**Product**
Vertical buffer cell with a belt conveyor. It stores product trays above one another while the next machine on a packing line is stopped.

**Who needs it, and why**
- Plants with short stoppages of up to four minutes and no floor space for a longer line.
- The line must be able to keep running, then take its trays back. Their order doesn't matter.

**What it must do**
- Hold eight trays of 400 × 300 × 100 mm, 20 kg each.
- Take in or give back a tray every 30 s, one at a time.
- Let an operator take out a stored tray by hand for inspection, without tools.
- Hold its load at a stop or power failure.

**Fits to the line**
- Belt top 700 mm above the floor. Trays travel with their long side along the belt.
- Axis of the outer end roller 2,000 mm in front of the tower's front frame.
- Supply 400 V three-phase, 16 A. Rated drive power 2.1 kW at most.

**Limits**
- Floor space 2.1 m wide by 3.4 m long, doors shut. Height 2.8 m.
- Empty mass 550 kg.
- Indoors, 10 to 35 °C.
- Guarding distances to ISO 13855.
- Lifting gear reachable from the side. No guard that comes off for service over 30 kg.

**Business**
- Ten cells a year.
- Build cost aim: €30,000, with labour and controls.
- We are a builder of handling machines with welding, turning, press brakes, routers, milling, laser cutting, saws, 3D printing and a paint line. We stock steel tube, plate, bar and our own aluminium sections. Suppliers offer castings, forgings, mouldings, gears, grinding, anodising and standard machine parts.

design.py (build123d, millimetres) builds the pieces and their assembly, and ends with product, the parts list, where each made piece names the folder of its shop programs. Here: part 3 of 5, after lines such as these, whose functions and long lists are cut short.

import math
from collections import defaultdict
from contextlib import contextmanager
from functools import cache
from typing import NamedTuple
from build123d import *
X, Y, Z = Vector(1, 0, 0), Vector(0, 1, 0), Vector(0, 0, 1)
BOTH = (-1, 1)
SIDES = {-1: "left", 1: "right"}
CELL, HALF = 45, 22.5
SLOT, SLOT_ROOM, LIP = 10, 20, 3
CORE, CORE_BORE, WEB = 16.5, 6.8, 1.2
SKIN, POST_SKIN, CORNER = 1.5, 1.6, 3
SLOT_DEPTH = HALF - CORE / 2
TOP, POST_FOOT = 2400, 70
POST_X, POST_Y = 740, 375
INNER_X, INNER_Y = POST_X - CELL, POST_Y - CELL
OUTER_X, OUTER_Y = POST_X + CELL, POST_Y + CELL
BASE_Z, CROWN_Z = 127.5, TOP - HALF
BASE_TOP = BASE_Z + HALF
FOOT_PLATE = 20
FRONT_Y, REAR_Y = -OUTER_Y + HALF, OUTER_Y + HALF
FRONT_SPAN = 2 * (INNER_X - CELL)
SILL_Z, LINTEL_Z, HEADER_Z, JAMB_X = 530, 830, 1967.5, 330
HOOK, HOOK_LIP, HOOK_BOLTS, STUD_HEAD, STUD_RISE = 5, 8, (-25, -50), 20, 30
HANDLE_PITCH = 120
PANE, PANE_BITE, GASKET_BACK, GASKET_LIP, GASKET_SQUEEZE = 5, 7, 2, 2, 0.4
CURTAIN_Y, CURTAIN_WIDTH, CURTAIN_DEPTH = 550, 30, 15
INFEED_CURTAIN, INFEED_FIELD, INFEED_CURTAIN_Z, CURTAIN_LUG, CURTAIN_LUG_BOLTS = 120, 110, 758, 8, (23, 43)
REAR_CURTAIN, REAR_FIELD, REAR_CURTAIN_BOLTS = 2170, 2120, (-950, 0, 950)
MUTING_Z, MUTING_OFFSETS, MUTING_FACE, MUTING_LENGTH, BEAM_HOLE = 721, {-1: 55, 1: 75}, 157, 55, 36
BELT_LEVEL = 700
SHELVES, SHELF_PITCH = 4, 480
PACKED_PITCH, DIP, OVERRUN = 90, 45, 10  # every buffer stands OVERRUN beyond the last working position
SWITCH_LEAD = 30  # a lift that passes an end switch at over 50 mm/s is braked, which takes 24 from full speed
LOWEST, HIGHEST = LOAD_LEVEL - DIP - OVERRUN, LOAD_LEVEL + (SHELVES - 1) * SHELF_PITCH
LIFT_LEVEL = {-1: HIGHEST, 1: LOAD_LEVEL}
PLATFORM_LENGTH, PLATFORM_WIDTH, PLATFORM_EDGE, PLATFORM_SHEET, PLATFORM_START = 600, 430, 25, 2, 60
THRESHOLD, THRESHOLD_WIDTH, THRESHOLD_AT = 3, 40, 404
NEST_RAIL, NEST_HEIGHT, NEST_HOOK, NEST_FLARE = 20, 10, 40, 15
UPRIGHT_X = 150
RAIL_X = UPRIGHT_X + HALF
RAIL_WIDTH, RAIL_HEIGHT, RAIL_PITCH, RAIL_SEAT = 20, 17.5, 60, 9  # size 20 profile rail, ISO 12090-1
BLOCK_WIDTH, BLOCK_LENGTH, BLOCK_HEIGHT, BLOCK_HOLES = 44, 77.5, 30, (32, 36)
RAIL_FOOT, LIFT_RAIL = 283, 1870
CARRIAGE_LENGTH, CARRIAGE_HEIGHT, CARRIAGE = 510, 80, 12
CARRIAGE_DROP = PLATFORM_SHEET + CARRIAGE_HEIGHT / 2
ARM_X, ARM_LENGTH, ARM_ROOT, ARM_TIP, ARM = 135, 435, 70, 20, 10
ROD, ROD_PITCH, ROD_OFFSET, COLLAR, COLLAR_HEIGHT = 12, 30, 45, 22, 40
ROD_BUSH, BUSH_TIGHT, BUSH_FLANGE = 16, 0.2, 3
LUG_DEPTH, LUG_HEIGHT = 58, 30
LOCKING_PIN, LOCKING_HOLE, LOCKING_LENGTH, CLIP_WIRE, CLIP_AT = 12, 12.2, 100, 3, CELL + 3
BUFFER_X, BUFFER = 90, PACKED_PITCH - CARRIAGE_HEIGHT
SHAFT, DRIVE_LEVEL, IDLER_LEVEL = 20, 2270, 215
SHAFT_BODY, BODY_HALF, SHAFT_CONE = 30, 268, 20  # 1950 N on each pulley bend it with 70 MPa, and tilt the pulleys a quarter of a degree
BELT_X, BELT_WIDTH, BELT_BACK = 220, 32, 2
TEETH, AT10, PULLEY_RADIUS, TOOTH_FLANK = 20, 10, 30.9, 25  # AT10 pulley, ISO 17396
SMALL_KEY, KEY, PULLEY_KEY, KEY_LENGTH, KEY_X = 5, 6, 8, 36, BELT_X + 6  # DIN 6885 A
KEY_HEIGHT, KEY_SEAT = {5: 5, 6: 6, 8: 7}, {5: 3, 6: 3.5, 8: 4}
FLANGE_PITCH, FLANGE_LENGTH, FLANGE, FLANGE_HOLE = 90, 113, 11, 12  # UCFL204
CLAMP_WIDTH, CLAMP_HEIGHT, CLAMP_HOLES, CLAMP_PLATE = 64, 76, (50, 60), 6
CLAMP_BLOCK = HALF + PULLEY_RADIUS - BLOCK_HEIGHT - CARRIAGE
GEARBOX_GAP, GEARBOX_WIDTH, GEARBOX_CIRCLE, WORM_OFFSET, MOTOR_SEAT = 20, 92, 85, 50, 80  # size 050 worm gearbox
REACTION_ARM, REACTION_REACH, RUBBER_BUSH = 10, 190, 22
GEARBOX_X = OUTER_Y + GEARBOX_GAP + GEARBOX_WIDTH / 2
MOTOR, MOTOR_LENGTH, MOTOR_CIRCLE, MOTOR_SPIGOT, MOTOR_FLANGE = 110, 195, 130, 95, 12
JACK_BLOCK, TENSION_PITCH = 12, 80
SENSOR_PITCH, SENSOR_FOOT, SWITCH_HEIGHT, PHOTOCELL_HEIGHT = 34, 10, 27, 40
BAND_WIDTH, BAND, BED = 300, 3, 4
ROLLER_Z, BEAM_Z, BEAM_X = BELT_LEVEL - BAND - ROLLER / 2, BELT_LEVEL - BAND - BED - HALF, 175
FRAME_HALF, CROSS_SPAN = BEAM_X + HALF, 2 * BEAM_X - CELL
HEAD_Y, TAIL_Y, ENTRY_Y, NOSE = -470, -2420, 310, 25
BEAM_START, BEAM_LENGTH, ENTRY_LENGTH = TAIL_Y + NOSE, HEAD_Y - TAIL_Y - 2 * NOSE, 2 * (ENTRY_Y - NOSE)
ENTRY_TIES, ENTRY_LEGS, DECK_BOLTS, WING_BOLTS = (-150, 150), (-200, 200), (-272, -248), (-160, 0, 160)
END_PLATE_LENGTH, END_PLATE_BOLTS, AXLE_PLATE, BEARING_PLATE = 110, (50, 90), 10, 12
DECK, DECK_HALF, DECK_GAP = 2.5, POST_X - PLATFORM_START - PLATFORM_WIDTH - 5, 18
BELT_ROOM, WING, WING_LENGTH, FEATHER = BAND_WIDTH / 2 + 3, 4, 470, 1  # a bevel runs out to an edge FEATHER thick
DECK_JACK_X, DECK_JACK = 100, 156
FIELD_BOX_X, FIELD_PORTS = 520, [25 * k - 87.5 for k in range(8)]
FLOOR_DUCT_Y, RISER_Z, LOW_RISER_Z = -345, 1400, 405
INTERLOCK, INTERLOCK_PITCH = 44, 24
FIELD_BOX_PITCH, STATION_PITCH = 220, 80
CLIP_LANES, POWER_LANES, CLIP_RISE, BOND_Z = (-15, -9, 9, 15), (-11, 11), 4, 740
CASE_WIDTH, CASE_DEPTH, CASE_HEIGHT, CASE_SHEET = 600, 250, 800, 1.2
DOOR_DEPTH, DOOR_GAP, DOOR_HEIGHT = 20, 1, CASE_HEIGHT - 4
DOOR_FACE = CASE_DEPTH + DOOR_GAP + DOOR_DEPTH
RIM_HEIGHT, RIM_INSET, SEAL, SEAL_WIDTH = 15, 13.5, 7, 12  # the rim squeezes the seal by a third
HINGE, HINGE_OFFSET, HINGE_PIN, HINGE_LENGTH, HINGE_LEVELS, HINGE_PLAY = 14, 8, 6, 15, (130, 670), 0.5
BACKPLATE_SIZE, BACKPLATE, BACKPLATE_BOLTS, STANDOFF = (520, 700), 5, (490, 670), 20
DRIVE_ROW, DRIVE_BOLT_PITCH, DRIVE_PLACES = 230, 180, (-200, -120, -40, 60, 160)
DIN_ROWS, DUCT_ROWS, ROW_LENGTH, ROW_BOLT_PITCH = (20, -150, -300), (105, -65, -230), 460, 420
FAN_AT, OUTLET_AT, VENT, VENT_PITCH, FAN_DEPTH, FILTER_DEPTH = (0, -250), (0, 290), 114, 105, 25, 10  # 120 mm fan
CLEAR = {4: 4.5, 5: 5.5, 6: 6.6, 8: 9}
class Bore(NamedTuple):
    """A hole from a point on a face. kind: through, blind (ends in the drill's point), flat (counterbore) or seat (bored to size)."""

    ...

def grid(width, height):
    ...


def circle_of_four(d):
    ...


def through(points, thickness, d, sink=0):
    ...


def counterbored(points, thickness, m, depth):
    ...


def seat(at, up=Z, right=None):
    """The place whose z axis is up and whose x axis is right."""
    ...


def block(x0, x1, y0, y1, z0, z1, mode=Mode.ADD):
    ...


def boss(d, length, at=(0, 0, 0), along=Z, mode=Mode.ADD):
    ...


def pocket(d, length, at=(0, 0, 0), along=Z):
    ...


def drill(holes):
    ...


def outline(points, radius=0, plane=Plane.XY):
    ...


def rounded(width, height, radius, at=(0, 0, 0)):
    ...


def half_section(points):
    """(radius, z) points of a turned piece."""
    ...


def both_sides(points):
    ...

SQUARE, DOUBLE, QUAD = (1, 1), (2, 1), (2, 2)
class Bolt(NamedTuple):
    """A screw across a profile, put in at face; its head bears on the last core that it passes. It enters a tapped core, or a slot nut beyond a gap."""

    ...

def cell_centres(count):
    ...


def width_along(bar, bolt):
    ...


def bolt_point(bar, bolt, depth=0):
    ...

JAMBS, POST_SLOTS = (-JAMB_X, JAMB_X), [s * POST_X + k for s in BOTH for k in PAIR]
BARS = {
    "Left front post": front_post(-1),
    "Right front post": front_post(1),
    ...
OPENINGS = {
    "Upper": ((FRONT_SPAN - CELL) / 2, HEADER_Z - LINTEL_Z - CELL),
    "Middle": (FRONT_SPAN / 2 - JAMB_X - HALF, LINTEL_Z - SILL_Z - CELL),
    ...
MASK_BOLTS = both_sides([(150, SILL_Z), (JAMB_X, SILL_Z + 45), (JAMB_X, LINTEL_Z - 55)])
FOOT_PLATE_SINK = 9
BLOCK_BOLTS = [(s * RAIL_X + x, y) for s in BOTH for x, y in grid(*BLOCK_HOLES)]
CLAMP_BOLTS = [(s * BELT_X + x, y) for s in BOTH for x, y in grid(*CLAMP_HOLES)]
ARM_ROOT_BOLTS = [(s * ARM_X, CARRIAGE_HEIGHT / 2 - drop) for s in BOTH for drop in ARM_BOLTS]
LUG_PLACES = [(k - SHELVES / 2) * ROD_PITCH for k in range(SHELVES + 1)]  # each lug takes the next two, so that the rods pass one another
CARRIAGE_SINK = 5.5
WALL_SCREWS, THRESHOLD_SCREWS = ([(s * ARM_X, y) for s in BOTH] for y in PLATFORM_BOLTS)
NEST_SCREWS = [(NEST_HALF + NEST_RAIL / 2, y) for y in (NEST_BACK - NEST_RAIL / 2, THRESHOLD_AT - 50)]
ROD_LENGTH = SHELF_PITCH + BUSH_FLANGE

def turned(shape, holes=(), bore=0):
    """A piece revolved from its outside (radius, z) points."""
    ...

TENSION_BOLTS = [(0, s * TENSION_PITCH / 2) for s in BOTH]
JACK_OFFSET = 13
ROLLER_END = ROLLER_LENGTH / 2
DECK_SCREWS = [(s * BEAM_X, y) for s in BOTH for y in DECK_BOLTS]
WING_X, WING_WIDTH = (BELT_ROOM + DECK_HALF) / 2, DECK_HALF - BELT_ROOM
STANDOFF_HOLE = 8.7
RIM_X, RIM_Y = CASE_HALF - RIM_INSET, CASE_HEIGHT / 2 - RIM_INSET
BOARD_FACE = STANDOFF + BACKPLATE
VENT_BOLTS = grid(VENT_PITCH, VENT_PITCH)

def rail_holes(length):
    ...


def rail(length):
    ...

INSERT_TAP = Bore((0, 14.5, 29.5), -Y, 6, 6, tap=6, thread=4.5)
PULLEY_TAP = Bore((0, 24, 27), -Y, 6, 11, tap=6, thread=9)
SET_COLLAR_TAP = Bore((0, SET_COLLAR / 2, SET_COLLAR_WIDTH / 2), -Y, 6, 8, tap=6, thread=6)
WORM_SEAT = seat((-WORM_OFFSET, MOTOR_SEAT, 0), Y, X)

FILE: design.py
def end_cap(count):
    with BuildPart() as part:
        extrude(rounded(count * CELL, count * CELL, CORNER), 3)
        for x in cell_centres(count):
            for y in cell_centres(count):
                boss(CORE_BORE + 0.1, 10, (x, y, 0), -Z)  # ribbed pegs
    return part.part


def make_post_cap():
    return end_cap(2)


def make_end_cap():
    return end_cap(1)


HANDLE_SEAT = 10


def make_handle():
    half = HANDLE_PITCH / 2
    with BuildPart() as part:
        with BuildSketch(Plane.XZ) as side:
            Polygon((-half - 12, 0), (12 - half, 0), (12 - half, 36), (half - 12, 36), (half - 12, 0), (half + 12, 0), (half + 12, 52), (-half - 12, 52), align=None)
            fillet([v for v in side.vertices() if v.Y > 1], 10)
        extrude(amount=12, both=True)
        drill(counterbored([(s * half, 0) for s in BOTH], 52, 8, 52 - HANDLE_SEAT))
    return part.part


# ---------------------------------------------------------------- bought electrical parts


SENSOR_BOLTS = [(s * SENSOR_PITCH / 2, 0) for s in BOTH]


def sensor_housing(y0, y1, height):
    """A potted block on a foot whose two screws lie along the profile's slot, so that it can be set."""
    extrude(rounded(48, 18, 2), SENSOR_FOOT)
    block(-10, 10, y0, y1, 0, height)
    drill(through(SENSOR_BOLTS, SENSOR_FOOT, CLEAR[5]))


def make_end_switch():
    with BuildPart() as part:
        sensor_housing(-18, 18, SWITCH_HEIGHT)
        boss(8, 6, (0, -18, 10), -Y)
    return part.part


def make_slide_switch():
    """Senses along +y."""
    with BuildPart() as part:
        sensor_housing(-16, HALF + 1, PHOTOCELL_HEIGHT)
        boss(8, 6, (0, -8, PHOTOCELL_HEIGHT))
    return part.part


def make_photocell():
    with BuildPart() as part:
        add(make_slide_switch())
        pocket(12, 1, (0, HALF + 1, 28), -Y)  # lens
    return part.part


def make_distance_sensor():
    with BuildPart() as part:
        sensor_housing(-15, 15, 25)
        boss(14, 2, (0, 0, 25))
        boss(8, 6, (24, 0, 5), X)
    return part.part


def make_muting_sensor():
    """Looks along -z."""
    return turned([(5.5, 0), (6, 0.5), (6, MUTING_LENGTH), (4, MUTING_LENGTH), (4, MUTING_LENGTH + 6)])


def make_interlock_tag():
    with BuildPart() as part:
        extrude(rounded(INTERLOCK, INTERLOCK, 2), 18)
        drill(counterbored([(s * INTERLOCK_PITCH / 2, 0) for s in BOTH], 18, 5, 18 - SENSOR_FOOT))
    return part.part


def make_interlock():
    with BuildPart() as part:
        add(make_interlock_tag())
        boss(8, 6, (0, INTERLOCK / 2, 10), Y)
    return part.part


def clip(lanes, d):
    with BuildPart() as part:
        extrude(rounded(12, 40, 2), SENSOR_FOOT)
        for y in lanes:
            block(-6, 6, y - d / 2, y + d / 2, 0, CLIP_RISE + d / 2, Mode.SUBTRACT)
        pocket(CLEAR[5], SENSOR_FOOT)
    return part.part


def make_cable_clip():
    return clip(CLIP_LANES, 4)


def make_power_clip():
    return clip(POWER_LANES, 7)


def make_earth_terminal():
    with BuildPart() as part:
        extrude(rounded(24, 20, 2), SENSOR_FOOT)
        pocket(CLEAR[5], SENSOR_FOOT)
    return part.part


RING, RING_END = 1, Vector(19, 0, 3)


def make_ring_terminal():
    with BuildPart() as part:
        boss(12, RING)
        block(0, 12, -2.5, 2.5, 0, RING)
        boss(5, 10, RING_END, -X)
        pocket(6.4, RING)
    return part.part


def make_fan():
    with BuildPart() as part:
        extrude(rounded(120, 120, 6), FAN_DEPTH)
        pocket(VENT, FAN_DEPTH)
        boss(44, FAN_DEPTH - 2, (0, 0, 2))
        with BuildSketch(Plane.XY.offset(FAN_DEPTH)):
            with PolarLocations(VENT / 4, 4):
                Rectangle(VENT / 2 + 2, 5)
        extrude(amount=-3)
        drill(through(VENT_BOLTS, FAN_DEPTH, CLEAR[4]))
    return part.part


def make_filter_grille():
    with BuildPart() as part:
        extrude(rounded(125, 125, 6), FILTER_DEPTH)
        pocket(VENT, FILTER_DEPTH - 3)
        with BuildSketch():
            with GridLocations(0, 9, 1, 10):
                Rectangle(88, 6)
        extrude(amount=FILTER_DEPTH, mode=Mode.SUBTRACT)
        drill(through(VENT_BOLTS, FILTER_DEPTH, CLEAR[4]))
    return part.part


REAR_CURTAIN_TAPS = [Bore((x, 0, 0), Z, 5, 12, tap=5, thread=12) for x in REAR_CURTAIN_BOLTS]


def curtain_stick(length, field):
    block(-length / 2, length / 2, -CURTAIN_WIDTH / 2, CURTAIN_WIDTH / 2, 0, CURTAIN_DEPTH)
    block(-field / 2, field / 2, -6, 6, CURTAIN_DEPTH - 1, CURTAIN_DEPTH, Mode.SUBTRACT)


def make_infeed_curtain():
    with BuildPart() as part:
        curtain_stick(INFEED_CURTAIN, INFEED_FIELD)
        block(-9, 9, CURTAIN_WIDTH / 2, CURTAIN_LUG_BOLTS[1] + 8, CURTAIN_DEPTH - CURTAIN_LUG, CURTAIN_DEPTH)
        drill(through([(0, y) for y in CURTAIN_LUG_BOLTS], CURTAIN_DEPTH, CLEAR[4]))
    return part.part


def make_rear_curtain():
    with BuildPart() as part:
        curtain_stick(REAR_CURTAIN, REAR_FIELD)
        drill(REAR_CURTAIN_TAPS)
    return part.part


def make_field_box():
    with BuildPart() as part:
        extrude(rounded(FIELD_BOX_PITCH + 20, 40, 4), 30)
        for x in FIELD_PORTS:
            boss(14, 56, (x, -28, 15), Y)
        drill(counterbored([(s * FIELD_BOX_PITCH / 2, 0) for s in BOTH], 30, 5, 20))
    return part.part


def make_stop_station():
    with BuildPart() as part:
        extrude(rounded(100, 40, 5), 40)
        revolve(half_section([(0, 40), (12, 40), (12, 54), (20, 54), (20, 62), (12, 68), (0, 68)]), Axis.Z)
        drill(counterbored([(s * STATION_PITCH / 2, 0) for s in BOTH], 40, 5, 30))
    return part.part


def door_device(head, depth=40):
    """For a 22 mm hole; head: its (radius, z) points outside the door."""
    revolve(half_section([(0, -depth), (9, -depth), (9, -16), (11, -16), (11, 0), (15, 0), *head, (0, head[-1][1])]), Axis.Z)


def make_stop_button():
    with BuildPart() as part:
        door_device([(15, 14), (20, 14), (20, 22), (12, 28)])
    return part.part


def make_reset_button():
    with BuildPart() as part:
        door_device([(15, 9), (11, 9), (11, 12)])
    return part.part


def make_start_button():
    with BuildPart() as part:
        door_device([(15, 11), (11, 11), (11, 9)])
    return part.part


def make_halt_button():
    with BuildPart() as part:
        door_device([(15, 9), (11, 9), (11, 16)])
    return part.part


def make_signal_lamp():
    with BuildPart() as part:
        door_device([(15, 4), (13, 4), (13, 11), (8, 15)])
    return part.part


def make_mode_switch():
    with BuildPart() as part:
        door_device([(15, 9), (9, 9), (9, 20)])
        block(-1, 1, -4, 4, 12, 20, Mode.SUBTRACT)  # key way
    return part.part


def make_touch_panel():
    with BuildPart() as part:
        door_device([(15, 5)])
        extrude(rounded(163, 129, 5), 17.5)
        block(-58, 58, -43, 43, 16.5, 17.5, Mode.SUBTRACT)  # screen
    return part.part


COUPLING, COUPLING_GRIP = 25, 7


def make_isolator_handle():
    with BuildPart() as part:
        door_device([(15, 5), (26, 5), (26, 20)], COUPLING)
        extrude(rounded(65, 65, 5), 8)
        block(-7, 7, -30, 30, 20, 38)
        pocket(14, COUPLING_GRIP + 1, (0, 0, -COUPLING))  # the self-centring coupling as a plain bore
    return part.part


def make_line_socket():
    with BuildPart() as part:
        extrude(hexagon(25), 5)
        boss(23, 26)
        boss(20, 12, along=-Z)
        pocket(19, 14, (0, 0, 12))
    return part.part


def make_door_seal():
    with BuildPart() as part:
        with BuildSketch():
            RectangleRounded(2 * RIM_X + SEAL_WIDTH, 2 * RIM_Y + SEAL_WIDTH, 8)
            RectangleRounded(2 * RIM_X - SEAL_WIDTH, 2 * RIM_Y - SEAL_WIDTH, 2, mode=Mode.SUBTRACT)
        extrude(amount=SEAL)
    return part.part


def make_lock_body():
    with BuildPart() as part:
        revolve(half_section([(6.05, -18), (11, -18), (11, 0), (14, 0), (14, 5), (6.05, 5)]), Axis.Z)
    return part.part


CAM_DEPTH = DOOR_DEPTH + DOOR_GAP + CASE_SHEET
LOCK_TAP = Bore((0, 0, -CAM_DEPTH - 2.5), Z, 5, 14, tap=5, thread=14)


def make_lock_barrel():
    with BuildPart() as part:
        revolve(half_section([(0, -CAM_DEPTH), (8, -CAM_DEPTH), (8, -18.1), (6, -18.1), (6, 5.1), (10, 5.1), (10, 8), (0, 8)]), Axis.Z)
        block(-4, 4, -4, 4, -CAM_DEPTH - 2.5, -CAM_DEPTH)
        block(-4, 4, -4, 4, 8, 16)  # square for the cabinet key
        drill([LOCK_TAP])
    return part.part


def make_lock_cam():
    with BuildPart() as part:
        extrude(rounded(45, 18, 5, (-12.5, 0, -CAM_DEPTH - 3)), 3)
        for s in BOTH:  # ramps that draw the door onto its seal
            extrude(outline([(s * 2, -CAM_DEPTH), (s * 9, -CAM_DEPTH), (s * 9, -CAM_DEPTH - 2.6)], plane=Plane.YZ.offset(-12)), 24, dir=-X, mode=Mode.SUBTRACT)
        block(-4, 4, -4, 4, -CAM_DEPTH - 2.5, -CAM_DEPTH, Mode.SUBTRACT)
        pocket(CLEAR[5], 3, (0, 0, -CAM_DEPTH - 3))
    return part.part


def make_gland():
    with BuildPart() as part:
        extrude(hexagon(24), 5)
        boss(22, 24)
        boss(20, 10, along=-Z)
        pocket(11, 34, (0, 0, -10))
    return part.part


def make_mains_inlet():
    with BuildPart() as part:
        extrude(rounded(110, 44, 5), 10)
        block(-35, 35, -22, 22, 10, 80)
        boss(62, 60, (0, -22, 45), -Y)
        pocket(56, 37, (0, -82, 45), Y)
        drill(through([(s * 46, 0) for s in BOTH], 10, CLEAR[5]))
    return part.part


DUCT, DUCT_WALL, DUCT_LENGTH, RISER_LENGTH, DUCT_BOLTS = 40, 2, 800, 550, (-BEAM_X, BEAM_X)


def cable_duct(length):
    with BuildPart() as part:
        block(-length / 2, length / 2, -DUCT / 2, DUCT / 2, 0, DUCT)
        block(-length / 2, length / 2, DUCT_WALL - DUCT / 2, DUCT / 2 - DUCT_WALL, DUCT_WALL, DUCT - DUCT_WALL, Mode.SUBTRACT)
        block(-length / 2, length / 2, -5.5, 5.5, DUCT_WALL, DUCT, Mode.SUBTRACT)  # the cables are pressed in through this slit
        drill(through([(x, 0) for x in DUCT_BOLTS], DUCT_WALL, CLEAR[5]))
    return part.part


def make_cable_duct():
    return cable_duct(DUCT_LENGTH)


def make_riser_duct():
    return cable_duct(RISER_LENGTH)


def make_wiring_duct():
    with BuildPart() as part:
        block(-ROW_LENGTH / 2, ROW_LENGTH / 2, -15, 15, 0, 60)
        block(-ROW_LENGTH / 2, ROW_LENGTH / 2, DUCT_WALL - 15, 15 - DUCT_WALL, DUCT_WALL, 60, Mode.SUBTRACT)
        with BuildSketch(Plane.XY.offset(12)):
            with GridLocations(20, 0, 23, 1):
                Rectangle(8, 30)
        extrude(amount=48, mode=Mode.SUBTRACT)
        drill(through([(s * ROW_BOLT_PITCH / 2, 0) for s in BOTH], DUCT_WALL, CLEAR[4]))
    return part.part


def make_din_rail():
    """TH35-7.5, IEC 60715."""
    hat = [(13.5, 0), (13.5, 6.5), (17.5, 6.5), (17.5, 7.5), (12.5, 7.5), (12.5, 1)]
    with BuildPart() as part:
        extrude(outline(hat + [(-u, v) for u, v in reversed(hat)], plane=Plane.YZ), ROW_LENGTH / 2, both=True)
        drill(through([(s * ROW_BOLT_PITCH / 2, 0) for s in BOTH], 1, CLEAR[4]))
    return part.part


def din_device(width, height, depth, poles=1):
    """A housing with terminal shoulders and a foot that clips round the rail."""
    with BuildPart() as part:
        block(-width / 2, width / 2, -height / 2, height / 2, 4, depth - 15)
        with Locations((0, 0, depth - 7.5)):
            with GridLocations(width / poles, 0, poles, 1):
                Box(width / poles - 1, height / 2, 15)
        block(-width, width, -17.5, 17.5, 6.5, 7.5, Mode.SUBTRACT)
        block(-width, width, -16.9, 16.9, 0, 6.5, Mode.SUBTRACT)
        for y in (-20.5, -17.5, 16, 19):  # slits that free the two latches
            block(-width, width, y, y + 1.5, 0 if abs(y) > 18 else 7.5, 24, Mode.SUBTRACT)
    return part.part


def make_power_supply():
    return din_device(60, 100, 120)


def make_controller():
    return din_device(180, 100, 75, 4)


def make_safety_relay():
    return din_device(45, 100, 115)


def make_drum_card():
    return din_device(45, 100, 70)


def make_isolator():
    with BuildPart() as part:
        add(din_device(72, 90, 75))
        block(-3, 3, -3, 3, 75, DOOR_FACE - BOARD_FACE - COUPLING + COUPLING_GRIP)  # shaft to the handle in the door
    return part.part


def make_breakers():
    return din_device(144, 90, 75, 8)


def make_contactor():
    return din_device(45, 90, 95)


def make_terminals():
    return din_device(400, 50, 62, 25)


DRIVE_HEIGHT, DRIVE_FOOT = 160, 4


def drive_unit(width, depth):
    with BuildPart() as part:
        block(-width / 2, width / 2, -DRIVE_HEIGHT / 2, DRIVE_HEIGHT / 2, 0, depth)
        extrude(rounded(width, DRIVE_BOLT_PITCH + 14, 3), DRIVE_FOOT)
        with Locations((0, DRIVE_HEIGHT / 2, depth / 2)):
            with GridLocations(8, 0, 5, 1):
                Box(3, 6, depth / 2, mode=Mode.SUBTRACT)  # vents
        drill(through([(0, s * DRIVE_BOLT_PITCH / 2) for s in BOTH], DRIVE_FOOT, CLEAR[4]))
    return part.part


def make_lift_drive():
    return drive_unit(70, 180)


def make_slide_drive():
    return drive_unit(55, 170)


def make_inverter():
    return drive_unit(72, 165)


def make_brake_resistor():
    return drive_unit(60, 45)


# ---------------------------------------------------------------- fasteners


def hexagon(flats, z=0):
    with BuildSketch(Plane.XY.offset(z)) as sketch:
        RegularPolygon(flats / 2, 6, major_radius=False)
    return sketch.sketch


def screw(m, length, head, socket):
    """head: (radius, z) points from the shank outward and up."""
    top = head[-1][1]
    with BuildPart() as part:
        revolve(half_section([(0, -length), (m / 2 - 0.5, -length), (m / 2, 0.5 - length), *head, (0, top)]), Axis.Z)
        extrude(hexagon(socket, top), -m / 3, mode=Mode.SUBTRACT)
    return part.part


def cap_screw(m, length):
    radius = {4: 7, 5: 8.5, 6: 10, 8: 13, 10: 16}[m] / 2
    return screw(m, length, [(m / 2, 0), (radius, 0), (radius, m)], {4: 3, 5: 4, 6: 5, 8: 6, 10: 8}[m])


def button_screw(m, length):
    radius = {4: 7.6, 5: 9.5, 6: 10.5, 8: 14}[m] / 2
    return screw(m, length, [(m / 2, 0), (radius, 0), (radius, 0.15 * m), (radius / 2, 0.55 * m)], {4: 2.5, 5: 3, 6: 4, 8: 5}[m])


def sunk_screw(m, length):
    return screw(m, length, [(m / 2, -0.62 * m), (1.12 * m, 0)], {4: 2.5, 5: 3, 6: 4}[m])


def set_screw(m, length):
    return screw(m, length, [(m / 2, 0)], m / 2)


def make_button_screw_m4x8():
    return button_screw(4, 8)


def make_button_screw_m4x10():
    return button_screw(4, 10)


def make_button_screw_m4x12():
    return button_screw(4, 12)


def make_button_screw_m4x20():
    return button_screw(4, 20)


def make_button_screw_m4x45():
    return button_screw(4, 45)


def make_button_screw_m5x12():
    return button_screw(5, 12)


def make_button_screw_m5x16():
    return button_screw(5, 16)


def make_button_screw_m6x12():
    return button_screw(6, 12)


def make_button_screw_m8x12():
    return button_screw(8, 12)


def make_button_screw_m8x20():
    return button_screw(8, 20)


def make_button_screw_m8x25():
    return button_screw(8, 25)


def make_button_screw_m8x35():
    return button_screw(8, 35)


def make_button_screw_m8x40():
    return button_screw(8, 40)


def make_button_screw_m8x45():
    return button_screw(8, 45)


def make_button_screw_m8x50():
    return button_screw(8, 50)


def make_cap_screw_m5x12():
    return cap_screw(5, 12)


def make_cap_screw_m5x16():
    return cap_screw(5, 16)


def make_cap_screw_m5x20():
    return cap_screw(5, 20)


def make_cap_screw_m5x55():
    return cap_screw(5, 55)


def make_cap_screw_m6x25():
    return cap_screw(6, 25)


def make_cap_screw_m6x30():
    return cap_screw(6, 30)


def make_cap_screw_m8x20():
    return cap_screw(8, 20)


def make_cap_screw_m8x25():
    return cap_screw(8, 25)


def make_cap_screw_m8x30():
    return cap_screw(8, 30)


def make_cap_screw_m8x45():
    return cap_screw(8, 45)


def make_cap_screw_m8x55():
    return cap_screw(8, 55)


def make_cap_screw_m8x60():
    return cap_screw(8, 60)


def make_cap_screw_m8x85():
    return cap_screw(8, 85)


def make_cap_screw_m10x40():
    return cap_screw(10, 40)


def make_set_screw_m4x6():
    return set_screw(4, 6)


def make_set_screw_m6x6():
    return set_screw(6, 6)


def make_set_screw_m6x40():
    return set_screw(6, 40)


def make_sunk_screw_m4x16():
    return sunk_screw(4, 16)


def make_sunk_screw_m4x20():
    return sunk_screw(4, 20)


def make_sunk_screw_m5x16():
    return sunk_screw(5, 16)


def make_sunk_screw_m6x60():
    return sunk_screw(6, 60)


def make_panel_stud():
    with BuildPart() as part:
        add(turned([(3.5, -12), (4, -11.5), (4, 0), (STUD_HEAD / 2, 0), (STUD_HEAD / 2, HOOK)]))
        block(-STUD_HEAD / 2, STUD_HEAD / 2, -1, 1, HOOK / 2, HOOK, Mode.SUBTRACT)
    return part.part


NUT_HEIGHT = 6


def slot_nut(m):
    """Hammer nut: it drops through the slot and turns a quarter under the lips."""
    with BuildPart() as part:
        with BuildSketch():
            Circle(SLOT_ROOM / 2 - 0.3)
            Rectangle(SLOT - 0.2, SLOT_ROOM, mode=Mode.INTERSECT)
            Circle(m / 2, mode=Mode.SUBTRACT)
        extrude(amount=-NUT_HEIGHT)
    return part.part


def make_slot_nut_m4():
    return slot_nut(4)


def make_slot_nut_m5():
    return slot_nut(5)


def make_slot_nut_m6():
    return slot_nut(6)


def make_slot_nut_m8():
    return slot_nut(8)


PANEL_NUT_TAPS = [Bore((x, 0, 0), -Z, 8, NUT_HEIGHT, tap=8, thread=NUT_HEIGHT) for x in (0, STUD_RISE)]


def make_panel_nut():
    """The stud in one thread keeps the other in place when the panel bolt is out."""
    with BuildPart() as part:
        block(-10, STUD_RISE + 10, 0.3 - SLOT_ROOM / 2, SLOT_ROOM / 2 - 0.3, -NUT_HEIGHT, 0)
        drill(PANEL_NUT_TAPS)
    return part.part


def nut(m, flats, height):
    with BuildPart() as part:
        extrude(hexagon(flats), height)
        pocket(m, height)
    return part.part


def make_lock_nut_m4():
    return nut(4, 7, 5)


def make_nut_m6():
    return nut(6, 10, 5.2)


def make_nut_m8():
    return nut(8, 13, 6.8)


def make_nut_m16():
    return nut(16, 24, 14.8)


def make_sensor_nut():
    return nut(12, 18, 6)


def make_gland_nut():
    return nut(20, 24, 5)


def make_bezel_nut():
    return nut(22, 27, 5)


def make_standoff():
    with BuildPart() as part:
        boss(STANDOFF_HOLE, STANDOFF)
        pocket(6, STANDOFF)
    return part.part


HINGE_GRIP, E_CLIP = 2 * HINGE_LENGTH + 1, 0.7


def make_hinge_pin():
    radius, groove = HINGE_PIN / 2, -HINGE_GRIP - E_CLIP - 0.05
    return turned([(radius - 1, -35), (radius, -34), (radius, groove), (2.5, groove), (2.5, -HINGE_GRIP), (radius, -HINGE_GRIP), (radius, 0), (5, 0), (5, 1), (4, 2)])


def make_hinge_clip():
    with BuildPart() as part:
        boss(11, E_CLIP)
        pocket(5, E_CLIP)
        block(0, 6, -2.05, 2.05, 0, E_CLIP, Mode.SUBTRACT)
    return part.part

def make_spring_cotter():
    """Its straight leg lies along x; the other bows round the pin."""
    crest = (LOCKING_PIN + CLIP_WIRE) / 2
    with BuildPart() as part:
        with BuildLine():
            FilletPolyline((18, 0), (-40, 0), (-40, 16), (-26, 16), (-11, 3.5), (-4, crest), (4, crest), (11, 3.5), (18, crest), radius=4)
        with BuildSketch(Plane.YZ.offset(18)):
            Circle(CLIP_WIRE / 2)
        sweep()
    return part.part


def make_earth_stud():
    return turned([(3, 0), (3, 15.4), (2.4, 16)])


WASHER = 4


def make_washer():
    with BuildPart() as part:
        boss(23, WASHER)
        pocket(8.4, WASHER)
    return part.part


# ---------------------------------------------------------------- putting it together


class Copy(NamedTuple):
    name: str
    piece: str
    place: Location
    steps: list
    step: dict


class Layout:
    """Gathers each copy's place, body and step in the order of assembly. Places and ways are given in the current frame."""

    def __init__(self):
        self.places, self.bodies = defaultdict(list), defaultdict(list, frame=[])
        self.steps, self.joins, self.joints, self.stops, self.couples, self.followers, self.drives, self.cables = ([] for _ in range(8))
        self.frame, self.body, self.bolted = Location(), "frame", defaultdict(list)

    def point(self, at):
        return [round(v, 4) for v in (self.frame * Pos(Vector(at))).position]

    def way(self, along):
        return [round(a - b, 4) for a, b in zip(self.point(along), self.point((0, 0, 0)))]

    def approach(self, moves):
        if isinstance(moves, str):
            return {"in_place": moves}
        if isinstance(moves, list):
            return {"path": [self.way(move) for move in moves]}
        return {"from": self.way(moves.normalized()), "travel": moves.length}

    @contextmanager
    def within(self, frame=Location(), body=None):
        outer = self.frame, self.body
        self.frame, self.body = self.frame * frame, body or self.body
        yield
        self.frame, self.body = outer

    @contextmanager
    def group(self, name, moves, **more):
        """What is put inside is built on the bench, and then comes in as one."""
        outer, self.steps = self.steps, []
        yield
        outer += [{"group": name, "steps": self.steps}, {"put": ["@" + name], **self.approach(moves), **more}]
        self.steps = outer

    def put_all(self, parts, moves):
        """One step for several (piece, place) or (piece, place, body)."""
        step, copies = {"put": [], **self.approach(moves)}, []
        for piece, place, *body in parts:
            self.places[piece].append(self.frame * place)
            name = f"{piece}-{len(self.places[piece])}"
            self.bodies[body[0] if body else self.body].append(name)
            step["put"].append(name)
            copies.append(Copy(name, piece, self.frame * place, self.steps, step))
        self.steps.append(step)
        return copies

    def put(self, piece, place, moves):
        return self.put_all([(piece, place)], moves)[0]

    def join(self, one, other, how):
        self.joins.append([one.name, other.name, how])

    def slot_nut(self, m, at, out, bars):
        """A hammer nut under the screw at this point, loaded into the nearest of these profiles as soon as that is in place."""
        def seen_from(bar, point):
            return (bar.place.inverse() * Pos(*self.point(point))).position

        bar = min(bars, key=lambda b: math.hypot(seen_from(b, at).X, seen_from(b, at).Y))
        head = seen_from(bar, at)
        face = Vector(*(round(v) for v in seen_from(bar, Vector(at) + out) - head))
        spot = bolt_point(BARS[bar.piece], Bolt(face, head.Y if face.X else head.X, head.Z, 0), LIP)
        with self.within(self.frame.inverse() * bar.place, "frame"):
            self.put(f"Slot nut M{m}", seat(spot, face, Z), 15 * face)
            step = {**self.steps.pop(), "turn": {"at": self.point(spot), "axis": self.way(face), "angle": 90}}
        bar.steps.insert(bar.steps.index(bar.step) + 1, step)

    def screws(self, piece, points, out, into=(), sunk=0):
        """Screws whose heads bear at these points; into: the profiles that hold their slot nuts; sunk: how deep the heads lie."""
        m, length = map(int, piece.rpartition("M")[2].split("x"))
        for at in points if into else ():
            self.slot_nut(m, at, out, into)
        return self.put_all([(piece, seat(at, out)) for at in points], out * (length + sunk + 10))

    def bolt_up(self, copy, out, into=(), nuts=True):
        """The M8 screws across a profile whose heads look this way; those for slot nuts wait until into names their profiles, which may have nuts of their own."""
        bar, side = BARS[copy.piece], self.way(out)
        with self.within(self.frame.inverse() * copy.place):
            chosen = [bolt for bolt in bar.bolts if self.way(bolt.face) == side and (into or bolt.gap is None) and bolt.line not in self.bolted[copy.name]]
            self.bolted[copy.name] += [bolt.line for bolt in chosen]
            for gap in dict.fromkeys(bolt.gap for bolt in chosen):
                depth = width_along(bar, chosen[0]) - CELL + SLOT_DEPTH
                length = 50 if gap is None else int(CELL + gap - 5)
                heads = [bolt_point(bar, bolt, depth) for bolt in chosen if bolt.gap == gap]
                self.screws(f"{'Button' if length <= 50 else 'Cap'} screw M8x{length}", heads, chosen[0].face, into if nuts and gap is not None else (), depth)

    def mount(self, piece, place, bars, pitch=SENSOR_PITCH):
        """A small bought part on M5 screws in a profile's slot, which runs along its x."""
        with self.within(place):
            self.put(piece, Location(), 30 * Z)
            self.screws("Cap screw M5x20", [(x, 0, SENSOR_FOOT) for x in sorted({-pitch / 2, pitch / 2})], Z, bars)

    def jack(self, tip, out, nut_at):
        """A jack screw whose tip bears at this point, with its lock nut."""
        self.screws("Set screw M6x40", [Vector(tip) + 40 * out], out)
        self.put("Nut M6", seat(Vector(tip) + nut_at * out, out), 20 * out)

    def cap(self, copy, end=1):
        bar = BARS[copy.piece]
        out = Z if end else -Z
        with self.within(self.frame.inverse() * copy.place):
            self.join(self.put("Post cap" if bar.cells == QUAD else "End cap", seat((0, 0, end * bar.length), out, X), 20 * out), copy, "press")

    def glaze(self, opening, centre, normal, moves):
        place = seat(Vector(centre) - normal * PANE / 2, normal, Z.cross(normal))
        with self.group(f"{opening.lower()} glazing {len(self.places[opening + ' pane']) + 1}", moves):
            self.put(f"{opening} pane", place, 20 * normal)
            self.put(f"{opening} gasket", place, "wound")

    def joint(self, name, kind, at, axis, on="frame", **more):
        self.joints.append({"name": name, "type": kind, "on": on, "moves": name, "at": self.point(at), "axis": self.way(axis), **more})

    def stop(self, joint, at, one, other):
        self.stops.append({"joint": joint, "at": at, "between": [one.name, other.name]})

    def couple(self, follows, drive, follower, driver, **more):
        self.couples.append({"follows": follows, "drive": drive, "between": [follower.name, driver.name], **more})

    def drive(self, joint, fixed, moving, **rating):
        self.drives.append({"joint": joint, "by": [fixed.name, moving.name], **rating})

    def copies(self, piece, shape):
        return [place * shape for place in self.places[piece]]


def on(points, z):
    return [(x, y, z) for x, y in points]


def shelf_level(lift_level, k):
    """Height of platform k, counted from the top: it hangs from the one above, or lies on the pack."""
    return max(lift_level - k * SHELF_PITCH, LOWEST - k * PACKED_PITCH)


def fit_lift_shaft(cell, piece, body, level, front):
    """A shaft with its pulleys and flange bearings. Gives the pulleys."""
    cell.joint(body, "hinge", (0, level, HALF), -X)
    pulleys = []
    with cell.group(body + " set", 200 * Z), cell.within(seat((0, level, HALF), front * X, -Z), body):
        cell.put(piece, Location(), 50 * X)
        for s in BOTH:
            if piece == "Drive shaft":
                cell.put("Pulley key", Pos(SHAFT_BODY / 2 - KEY_SEAT[PULLEY_KEY], 0, s * KEY_X), 20 * X)
            with cell.within(seat((0, 0, s * BELT_X), s * Z, X)):
                pulleys.append(cell.put("Lift pulley", Location(), 360 * Z))
                cell.screws("Set screw M6x6", [(0, SHAFT_BODY / 2 + 6, PULLEY_TAP.at[2])], Y)
            with cell.within(seat((0, 0, s * INNER_Y), -s * Z, -s * Y)):
                cell.put_all([("Flange housing", Location(), "frame"), ("Flange insert", Location())], -270 * Z)
                cell.screws("Set screw M6x6", [(0, SHAFT / 2 + 6, INSERT_TAP.at[2])], Y)
    return pulleys[::front]


def fit_post(cell, piece, end):
    """A corner post with its foot, at this end of the wall."""
    with cell.within(seat((end * POST_Y, 0, 0), Y, -end * Z)):
        with cell.group(f"{piece.lower()} set {len(cell.places[piece]) + 1}", -250 * Y):
            post = cell.put(piece, Pos(0, 0, POST_FOOT), 50 * Z)
            cell.cap(post)
            cell.put("Foot plate", seat((0, 0, POST_FOOT), -Z, X), -30 * Z)
            cell.screws("Cap screw M8x25", on(grid(CELL, CELL), POST_FOOT - FOOT_PLATE + FOOT_PLATE_SINK), -Z)
            with cell.group(f"foot of {post.name}", -60 * Z):
                cell.put("Tower foot", Location(), -20 * Z)
                cell.put("Nut M16", seat((0, 0, POST_FOOT - FOOT_PLATE), -Z), 70 * Z)
        cell.bolt_up(post, -Y)
    return post


def fix_bearings(cell, s, post):
    """The two flange bearings on the post at this end of the wall, each with a jack against the pull of the belts."""
    def ears(level, x):
        return [(s * (INNER_Y - x), level + k * FLANGE_PITCH / 2, HALF) for k in BOTH]

    cell.screws("Cap screw M10x40", ears(DRIVE_LEVEL, FLANGE), -s * X)
    cell.put_all([("Ear bush", seat(ear, -s * X)) for ear in ears(IDLER_LEVEL, 0)], -20 * s * X)
    cell.put_all([("Washer", seat(ear, -s * X)) for ear in ears(IDLER_LEVEL, FLANGE)], -20 * s * X)
    cell.screws("Cap screw M8x25", ears(IDLER_LEVEL, FLANGE + WASHER), -s * X, [post])
    for level, way in ((IDLER_LEVEL, 1), (DRIVE_LEVEL, -1)):
        tip = level + way * FLANGE_LENGTH / 2
        with cell.within(seat((s * INNER_Y, tip + way * 18, -HALF), -s * X, Z)):
            cell.put("Tension block", Location(), 30 * Z)
            cell.screws("Cap screw M8x25", on(TENSION_BOLTS, JACK_BLOCK), Z, [post])
        cell.jack((s * (INNER_Y - JACK_BLOCK / 2), tip, HALF), way * Y, 28)


def fit_belts(cell, height):
    """Both belts, clamped to the top carriage at this height."""
    face = BLOCK_HEIGHT + CARRIAGE
    blocks = [cell.put("Clamp block", Pos(s * BELT_X, height, face), 30 * Z) for s in BOTH]
    with cell.within(body="frame"):
        belts = [cell.put("Lift belt", seat((s * BELT_X, (DRIVE_LEVEL + IDLER_LEVEL) / 2, HALF), X, Y), "wound") for s in BOTH]
    for s in BOTH:
        cell.put("Clamp plate", Pos(s * BELT_X, height, face + CLAMP_BLOCK + BELT_BACK), 30 * Z)
    cell.screws("Cap screw M6x30", [(x, height + y, face + CLAMP_BLOCK + BELT_BACK + CLAMP_PLATE) for x, y in CLAMP_BOLTS], Z)
    return belts, blocks


def fit_carriage(cell, k, lift_over):
    """Carriage k about the middle of its plate's back; it is lowered over the rod of the one below. Gives plate, rod bush and a buffer."""
    bush = None
    with cell.group(cell.body + " carriage", [lift_over * Y, 600 * Z]):
        plate = cell.put("Carriage plate", Location(), 20 * Z)
        lug = cell.put("Drag lug", seat((LUG_PLACES[k] + ROD_PITCH / 2, -LUG_HEIGHT / 2, 0), Y, X), -30 * Z)
        if k < SHELVES - 1:
            bush = cell.put("Rod bush", seat((LUG_PLACES[k + 1], LUG_HEIGHT / 2 + BUSH_FLANGE, -ROD_OFFSET), -Y), 40 * Y)
            cell.join(bush, lug, "press")
        cell.screws("Cap screw M8x25", [(x, 0, CARRIAGE) for x in LUG_PLACES[k:k + 2]], Z)
        if k:
            cell.put("Drag rod", seat((LUG_PLACES[k], LUG_HEIGHT / 2, -ROD_OFFSET), Y), 40 * Y)
            cell.screws("Cap screw M8x45", [(LUG_PLACES[k], -LUG_HEIGHT / 2, -ROD_OFFSET)], -Y)
        for s in BOTH:
            cell.put("Platform arm", seat((s * ARM_X + ARM / 2, CARRIAGE_HEIGHT / 2, CARRIAGE), -X, Z), 30 * Z)
            buffer = cell.put("Buffer", seat((s * BUFFER_X, -CARRIAGE_HEIGHT / 2, CARRIAGE / 2), -Y), -20 * Y)
        cell.screws("Cap screw M6x25", on(ARM_ROOT_BOLTS, 0), -Z)
    cell.screws("Cap screw M5x12", on(BLOCK_BOLTS, CARRIAGE - CARRIAGE_SINK), Z)
    return plate, bush, buffer


def fit_platform(cell):
    """In the platform's frame, whose z points down."""
    with cell.group(cell.body + " platform", 500 * Y):
        platform = cell.put("Platform", Location(), 20 * Z)
        cell.put_all([("Nest rail", Pos(0, 0, -NEST_HEIGHT)), ("Nest rail", seat((0, 0, 0), -Z, -X))], -20 * Z)
        cell.screws("Button screw M4x20", on(both_sides(NEST_SCREWS), -NEST_HEIGHT), -Z)
        cell.put_all([("Lock nut M4", Pos(at)) for at in on(both_sides(NEST_SCREWS), PLATFORM_SHEET)], 20 * Z)
    cell.screws("Button screw M4x12", on(WALL_SCREWS, 0), -Z)
    cell.put("Threshold", seat((0, THRESHOLD_AT, 0), -Z, X), -20 * Z)
    cell.screws("Sunk screw M4x16", on(THRESHOLD_SCREWS, 0.02 - THRESHOLD), -Z)
    return platform


def fit_lift_drive(cell, side, post):
    """Gearbox and motor, on the front end of the drive shaft."""
    name = SIDES[side]
    shaft, rotor = f"{name} drive shaft", f"{name} rotor"
    gearbox = seat((side * GEARBOX_X, DRIVE_LEVEL, HALF), X, -Z)
    arm_place = seat((side * (OUTER_Y + GEARBOX_GAP), DRIVE_LEVEL, HALF), -side * X, side * Z)

    def collar(way, travel):
        with cell.within(gearbox * seat((0, 0, way * GEARBOX_WIDTH / 2), way * Z, way * X), shaft):
            cell.put("Set collar", Location(), travel * Z)
            cell.screws("Set screw M6x6", [SET_COLLAR_TAP.at], Y)

    collar(-side, -140)
    with cell.within(gearbox, shaft):
        cell.put("Key", Pos(SHAFT / 2 - KEY_SEAT[KEY], 0, 0), 20 * X)
    with cell.group(f"{name} gearbox", 150 * side * X):
        _, wheel, worm = cell.put_all([("Gearbox housing", gearbox), ("Gearbox wheel", gearbox, shaft), ("Gearbox worm", gearbox * WORM_SEAT, rotor)], 20 * Y)
        with cell.within(arm_place):
            arm = cell.put("Reaction arm", Location(), 30 * Z)
            cell.join(cell.put("Rubber bush", Pos(0, -REACTION_REACH, 0), 30 * Z), arm, "press")
            cell.screws("Button screw M8x20", on(circle_of_four(GEARBOX_CIRCLE), REACTION_ARM), Z)
    with cell.within(arm_place * Pos(0, -REACTION_REACH, 0)):
        cell.put("Washer", Pos(0, 0, GEARBOX_GAP - WASHER), -40 * Y)
        cell.screws("Cap screw M8x30", [(0, 0, 0)], -Z, [post])
    collar(side, 30)
    with cell.within(gearbox * WORM_SEAT):
        motor = cell.put_all([("Lift motor", Location()), ("Lift rotor", Location(), rotor)], 120 * Z)
        cell.screws("Cap screw M8x25", on(circle_of_four(MOTOR_CIRCLE), MOTOR_FLANGE), Z)
        cell.joint(rotor, "hinge", (0, 0, 0), Z)
    cell.couple(rotor, shaft, worm, wheel, ratio=25, unit=True)
    # 2.39 N m x 25 x 0.8 on a pitch radius of 31.8; the drive limits the peak. Four loaded platforms weigh 1030 N, and the brake holds 3100.
    cell.drive(f"{name} lift", *motor, rated=1500, peak=2900, speed=400, brake=True)


def fit_shelves(cell, side, uprights, bodies):
    """The four carriages between their stop bars, from the lowest up. Gives belts, clamp blocks and platforms."""
    def stop_bar(height):
        bar = cell.put("Stop bar", seat((-UPRIGHT_X - CELL, height, HALF), X, Z), 100 * Z)
        cell.bolt_up(bar, Z, uprights)
        return bar

    levels = [shelf_level(LIFT_LEVEL[side], k) for k in range(SHELVES)]
    bottom = shelf_level(LOWEST, SHELVES - 1) - PLATFORM_SHEET - PACKED_PITCH - HALF
    below = stop_bar(bottom)
    with cell.within(Pos(0, bottom - (LOCKING_HOLE - LOCKING_PIN) / 2, 0)):  # parked
        pin = cell.put("Locking pin", Location(), -120 * Z)
        cell.join(pin, below, "rests")
        cell.join(cell.put("Spring cotter", Pos(0, 0, CLIP_AT), -40 * X), pin, "clamp")
    platforms = []
    for k in reversed(range(SHELVES)):
        middle, last = levels[k] - CARRIAGE_DROP, k == SHELVES - 1
        travel = [shelf_level(end, k) - levels[k] for end in (LOWEST, HIGHEST + OVERRUN)]
        rod_top = 0 if last else levels[k + 1] + ROD_LENGTH - levels[k] + LUG_HEIGHT / 2
        cell.joint(bodies[k], "slide", (0, middle, RAIL_HEIGHT), Y, range=travel)
        with cell.within(Pos(0, middle, BLOCK_HEIGHT), bodies[k]):
            plate, bush, buffer = fit_carriage(cell, k, rod_top + LUG_HEIGHT)
            cell.stop(bodies[k], travel[0], buffer, below)
            if not last:
                with cell.within(seat((LUG_PLACES[k + 1], rod_top, -ROD_OFFSET), Y), bodies[k + 1]):
                    collar = cell.put("Rod collar", Location(), 30 * Z)
                    cell.screws("Cap screw M8x55", [(0, 0, COLLAR_HEIGHT)], Z)
                cell.followers.insert(0, {"joint": bodies[k + 1], "between": [collar.name, bush.name], "toward": -1})
        if k == 0:
            underside = HIGHEST + OVERRUN - PLATFORM_SHEET + BUFFER
            bar = stop_bar(underside + HALF)
            for s in BOTH:
                cell.slot_nut(6, (s * BUFFER_X, underside, HALF), -Y, [bar])
                top_buffer = cell.put("Top buffer", seat((s * BUFFER_X, underside, HALF), -Y), -20 * Y)
            cell.stop(bodies[k], travel[1], plate, top_buffer)
            with cell.within(body=bodies[k]):
                belts, clamps = fit_belts(cell, middle)
        with cell.within(seat((0, levels[k], PLATFORM_START), -Y, X), bodies[k]):
            platforms.insert(0, fit_platform(cell))
        below = plate
    return belts, clamps, platforms


def build_lift_wall(cell, side):
    """One side of the tower with its lift. In the wall's frame the front lies toward side * x."""
    name = SIDES[side]
    bodies = [f"{name} lift"] + [f"{name} shelf {k + 1}" for k in range(1, SHELVES)]
    base = cell.put("Side beam", seat((INNER_Y, BASE_Z, 0), -X, -Z), -50 * Y)
    uprights = [cell.put("Upright", seat((s * UPRIGHT_X, BASE_TOP, -HALF), Y, -s * X), 50 * Y) for s in BOTH]
    cell.bolt_up(base, -Y)
    for s in BOTH:
        with cell.within(seat((s * RAIL_X, RAIL_FOOT + LIFT_RAIL / 2, 0), Z, Y)):
            cell.put("Lift rail", Location(), 50 * Z)
            cell.screws("Cap screw M5x20", [(x, 0, RAIL_SEAT) for x in rail_holes(LIFT_RAIL)[::3]], Z, uprights)
    for k in reversed(range(SHELVES)):
        height = shelf_level(LIFT_LEVEL[side], k) - CARRIAGE_DROP
        cell.put_all([("Ball block", seat((s * RAIL_X, height, 0), Z, s * Y), bodies[k]) for s in BOTH], (TOP - height) * Y)
    cell.bolt_up(cell.put("Side beam", seat((-INNER_Y, CROWN_Z, 0), X, -Z), 50 * Y), Y)
    for level in (LOWEST, HIGHEST + OVERRUN):  # both switches sense the top carriage's lug
        cell.mount("End switch", seat((CELL - UPRIGHT_X, switch_level(level), -HALF), X, Y), uprights)
    for height in (350, 900, 1450, 1950):
        cell.mount("Cable clip", seat((HALF - UPRIGHT_X, height, -CELL), -Z, Y), uprights, 0)
    for y in (-200, 20, 240):
        cell.mount("Cable clip", seat((-side * y, BASE_Z - HALF, HALF), -Y, X), [base], 0)

    posts = {-side: fit_post(cell, "Rear post", -side)}
    upper = fit_lift_shaft(cell, "Drive shaft", f"{name} drive shaft", DRIVE_LEVEL, side)
    lower = fit_lift_shaft(cell, "Idler shaft", f"{name} idler shaft", IDLER_LEVEL, side)
    posts[side] = fit_post(cell, f"{name.title()} front post", side)
    for s, post in posts.items():
        fix_bearings(cell, s, post)
    for height in (420, 770, 1120):
        cell.mount("Cable clip", seat((side * INNER_Y, height, -HALF), -side * X, Y), [posts[side]], 0)

    belts, clamps, platforms = fit_shelves(cell, side, uprights, bodies)
    cell.couple(f"{name} drive shaft", f"{name} lift", upper[0], clamps[0], belt=belts[0].name, ratio=360 / (TEETH * AT10))
    cell.couple(f"{name} idler shaft", f"{name} drive shaft", lower[1], upper[1], belt=belts[1].name)
    fit_lift_drive(cell, side, posts[side])
    return list(posts.values()), platforms


def switch_level(lift_level):
    """The lug's edge reaches the switch SWITCH_LEAD before the buffer."""
    return lift_level - CARRIAGE_DROP + math.copysign(1, lift_level - BELT_LEVEL) * (LUG_HEIGHT / 2 - SWITCH_LEAD)


def build_front(cell):
    """The glazed front frame, built flat from the base rail up."""
    def rail(piece, z, way=Z):
        return cell.put(piece, seat((-FRONT_SPAN / 2, FRONT_Y, z), X, Z), 50 * way)

    bars = {"base": rail("Front base rail", BASE_Z)}
    cell.glaze("Lower", (0, FRONT_Y, (BASE_Z + SILL_Z) / 2), -Y, 50 * Z)
    with cell.group("infeed frame", 50 * Z):
        lintel = bars["lintel"] = rail("Lintel", LINTEL_Z)
        cell.put("Front mullion", Pos(0, FRONT_Y, LINTEL_Z + HALF), 50 * Z)
        cell.bolt_up(lintel, -Z)
        jambs = [cell.put("Jamb", Pos(x, FRONT_Y, SILL_Z + HALF), -50 * Z) for x in JAMBS]
        cell.bolt_up(lintel, Z)
        bars["sill"] = rail("Sill", SILL_Z, -Z)
        cell.bolt_up(bars["sill"], -Z)
        bars["header"] = rail("Header", HEADER_Z)
        cell.bolt_up(bars["header"], Z)
    for s in BOTH:
        cell.glaze("Middle", (s * (FRONT_SPAN - OPENINGS["Middle"][0]) / 2, FRONT_Y, (SILL_Z + LINTEL_Z) / 2), -Y, 350 * s * X)
        cell.glaze("Upper", (s * (FRONT_SPAN - OPENINGS["Upper"][0]) / 2, FRONT_Y, (LINTEL_Z + HEADER_Z) / 2), -Y, 680 * s * X)
        bars[s] = cell.put("Front stile", seat((s * (INNER_X - HALF), FRONT_Y, BASE_Z - HALF), Z, s * X), 50 * s * X)
        cell.bolt_up(bars[s], s * X)
        cell.mount("Field box", seat((s * FIELD_BOX_X, FRONT_Y + HALF, SILL_Z), Y, X), [bars["sill"]], FIELD_BOX_PITCH)
    with cell.within(seat((0, FRONT_Y + HALF, 0), Y, -X)):
        cell.put("Infeed mask", Location(), 30 * Z)
        cell.screws("Button screw M5x16", on(MASK_BOLTS, PANE), Z, [bars["sill"], *jambs])
    for s in BOTH:
        foot_at = (s * DECK_JACK_X, FRONT_Y, SILL_Z + HALF)
        cell.slot_nut(8, foot_at, Z, [bars["sill"]])
        with cell.group(f"{SIDES[s]} deck jack", 30 * Z):
            cell.put("Deck jack", seat((s * DECK_JACK_X, FRONT_Y, BELT_LEVEL - BAND), -Z), 20 * Z)
            cell.put("Nut M8", Pos(foot_at), -40 * Z)
    return bars


def fit_duct(cell, place, bars, piece="Cable duct", bolt="Button screw M5x12"):
    with cell.within(place):
        cell.put(piece, Location(), 30 * Z)
        cell.screws(bolt, [(x, 0, DUCT_WALL) for x in DUCT_BOLTS], Z, bars)


def build_ladder(cell, piece, start, ties):
    """Two side beams and their cross members."""
    beams = [cell.put(piece, seat((-BEAM_X, start, BEAM_Z), Y, Z), -50 * X)]
    cell.put_all([("Cross member", seat((-CROSS_SPAN / 2, y, BEAM_Z), X, Z)) for y in ties], 50 * X)
    cell.bolt_up(beams[0], -X)
    beams.append(cell.put(piece, seat((BEAM_X, start, BEAM_Z), Y, Z), 50 * X))
    cell.bolt_up(beams[1], X)
    return beams


def fit_axle_plates(cell, y, inward, beams, take_up, forked=False):
    """Two plates that hold a fixed axle at y; the beams lie toward inward * y."""
    for s in BOTH:
        def flat_on_beam(along, z, thickness):
            return seat((s * (FRAME_HALF + thickness / 2) - inward * thickness / 2, y + inward * along, z), inward * X, inward * Y)

        outside = s * (FRAME_HALF + AXLE_PLATE)
        cell.put("Drum plate" if forked else "Axle plate", flat_on_beam(0, ROLLER_Z, AXLE_PLATE), 30 * s * X)
        cell.screws("Button screw M8x20", [(outside, y + inward * x, BEAM_Z) for x in END_PLATE_BOLTS], s * X, beams)
        if forked:
            cell.put("Washer", seat((outside, y, ROLLER_Z), s * X), 20 * s * X)
            outside += s * WASHER
        cell.screws("Button screw M8x25", [(outside, y, ROLLER_Z)], s * X)
        if take_up:
            along = END_PLATE_LENGTH + 18
            cell.put("Take up block", flat_on_beam(along, BEAM_Z, JACK_BLOCK), 30 * s * X)
            cell.screws("Button screw M8x25", [(s * (FRAME_HALF + JACK_BLOCK), y + inward * along, BEAM_Z)], s * X, beams)
            cell.jack((s * (FRAME_HALF + JACK_BLOCK / 2), y + inward * END_PLATE_LENGTH, BEAM_Z - JACK_OFFSET), inward * Y, 30)


def fit_idler_roller(cell, body, y, inward, beams):
    cell.joint(body, "hinge", (0, y, ROLLER_Z), -X)
    with cell.group(body + " set", -100 * inward * Y), cell.within(seat((0, y, ROLLER_Z), X, Y)):
        axle = cell.put("Idler axle", Location(), 30 * X)
        tube, = cell.put_all([("Idler roller", Location(), body)], 400 * Z)
        for s in BOTH:
            place = seat((0, 0, s * ROLLER_END), -s * Z)
            inner, outer = cell.put_all([("Bearing inner", place), ("Bearing outer", place, body)], 80 * s * Z)
            cell.join(inner, axle, "press")
            cell.join(outer, tube, "press")
            cell.put("Axle sleeve", seat((0, 0, s * ROLLER_END), s * Z), 80 * s * Z)
    fit_axle_plates(cell, y, inward, beams, take_up=True)
    return tube


def build_entry_belt(cell):
    beams = build_ladder(cell, "Entry beam", -ENTRY_LENGTH / 2, ENTRY_TIES)
    bearers = []
    for s, beam in zip(BOTH, beams):
        legs = cell.put_all([("Entry leg", Pos(s * BEAM_X, y, BASE_TOP)) for y in ENTRY_LEGS], -50 * Z)
        cell.bolt_up(beam, Z)
        bearers.append(cell.put("Floor bearer", seat((s * BEAM_X, FRONT_Y + HALF, BASE_Z), Y, Z), -50 * Z))
        cell.bolt_up(bearers[-1], -Z)
    fit_duct(cell, seat((0, FLOOR_DUCT_Y, BASE_Z - HALF), -Z, X), bearers)
    for y in (-150, 240):
        cell.mount("Cable clip", seat((BEAM_X, y, BASE_Z - HALF), -Z, Y), bearers, 0)
    for z in (200, 380, 550):
        cell.mount("Power clip", seat((FRAME_HALF, ENTRY_LEGS[0], z), X, Z), legs, 0)
    cell.put_all([("Entry bed", seat((0, 0, BEAM_Z + HALF + BED), -Z, -X)), ("Entry bed", Pos(0, 0, BEAM_Z + HALF))], 50 * Z)
    place = seat((0, -ENTRY_Y, ROLLER_Z), X, Y)
    axle, drum = cell.put_all([("Drum axle", place), ("Drum shell", place, "entry belt")], -100 * Y)
    fit_axle_plates(cell, -ENTRY_Y, 1, beams, take_up=False, forked=True)
    cell.joint("entry belt", "hinge", place.position, -X)
    idler = fit_idler_roller(cell, "entry idler", ENTRY_Y, -1, beams)
    band = cell.put("Entry belt", seat((0, 0, ROLLER_Z), X, Y), "wound")
    cell.put("Deck", Pos(0, 0, BELT_LEVEL - BAND), 50 * Z)
    cell.screws("Sunk screw M4x16", on(DECK_SCREWS, BELT_LEVEL - BAND + DECK - 0.02), Z, beams)
    for s in BOTH:
        with cell.within(seat((s * WING_X, 0, BELT_LEVEL - BAND), Z, -s * Y)):
            cell.put("Deck wing", Location(), 50 * Z)
            cell.screws("Sunk screw M4x20", [(x, BEAM_X - WING_X, WING - 0.02) for x in WING_BOLTS], Z, beams)
    cell.couple("entry idler", "entry belt", idler, drum, belt=band.name)
    cell.drive("entry belt", axle, drum, rated=4.5, peak=9, speed=480)  # 0.25 m/s, 150 N
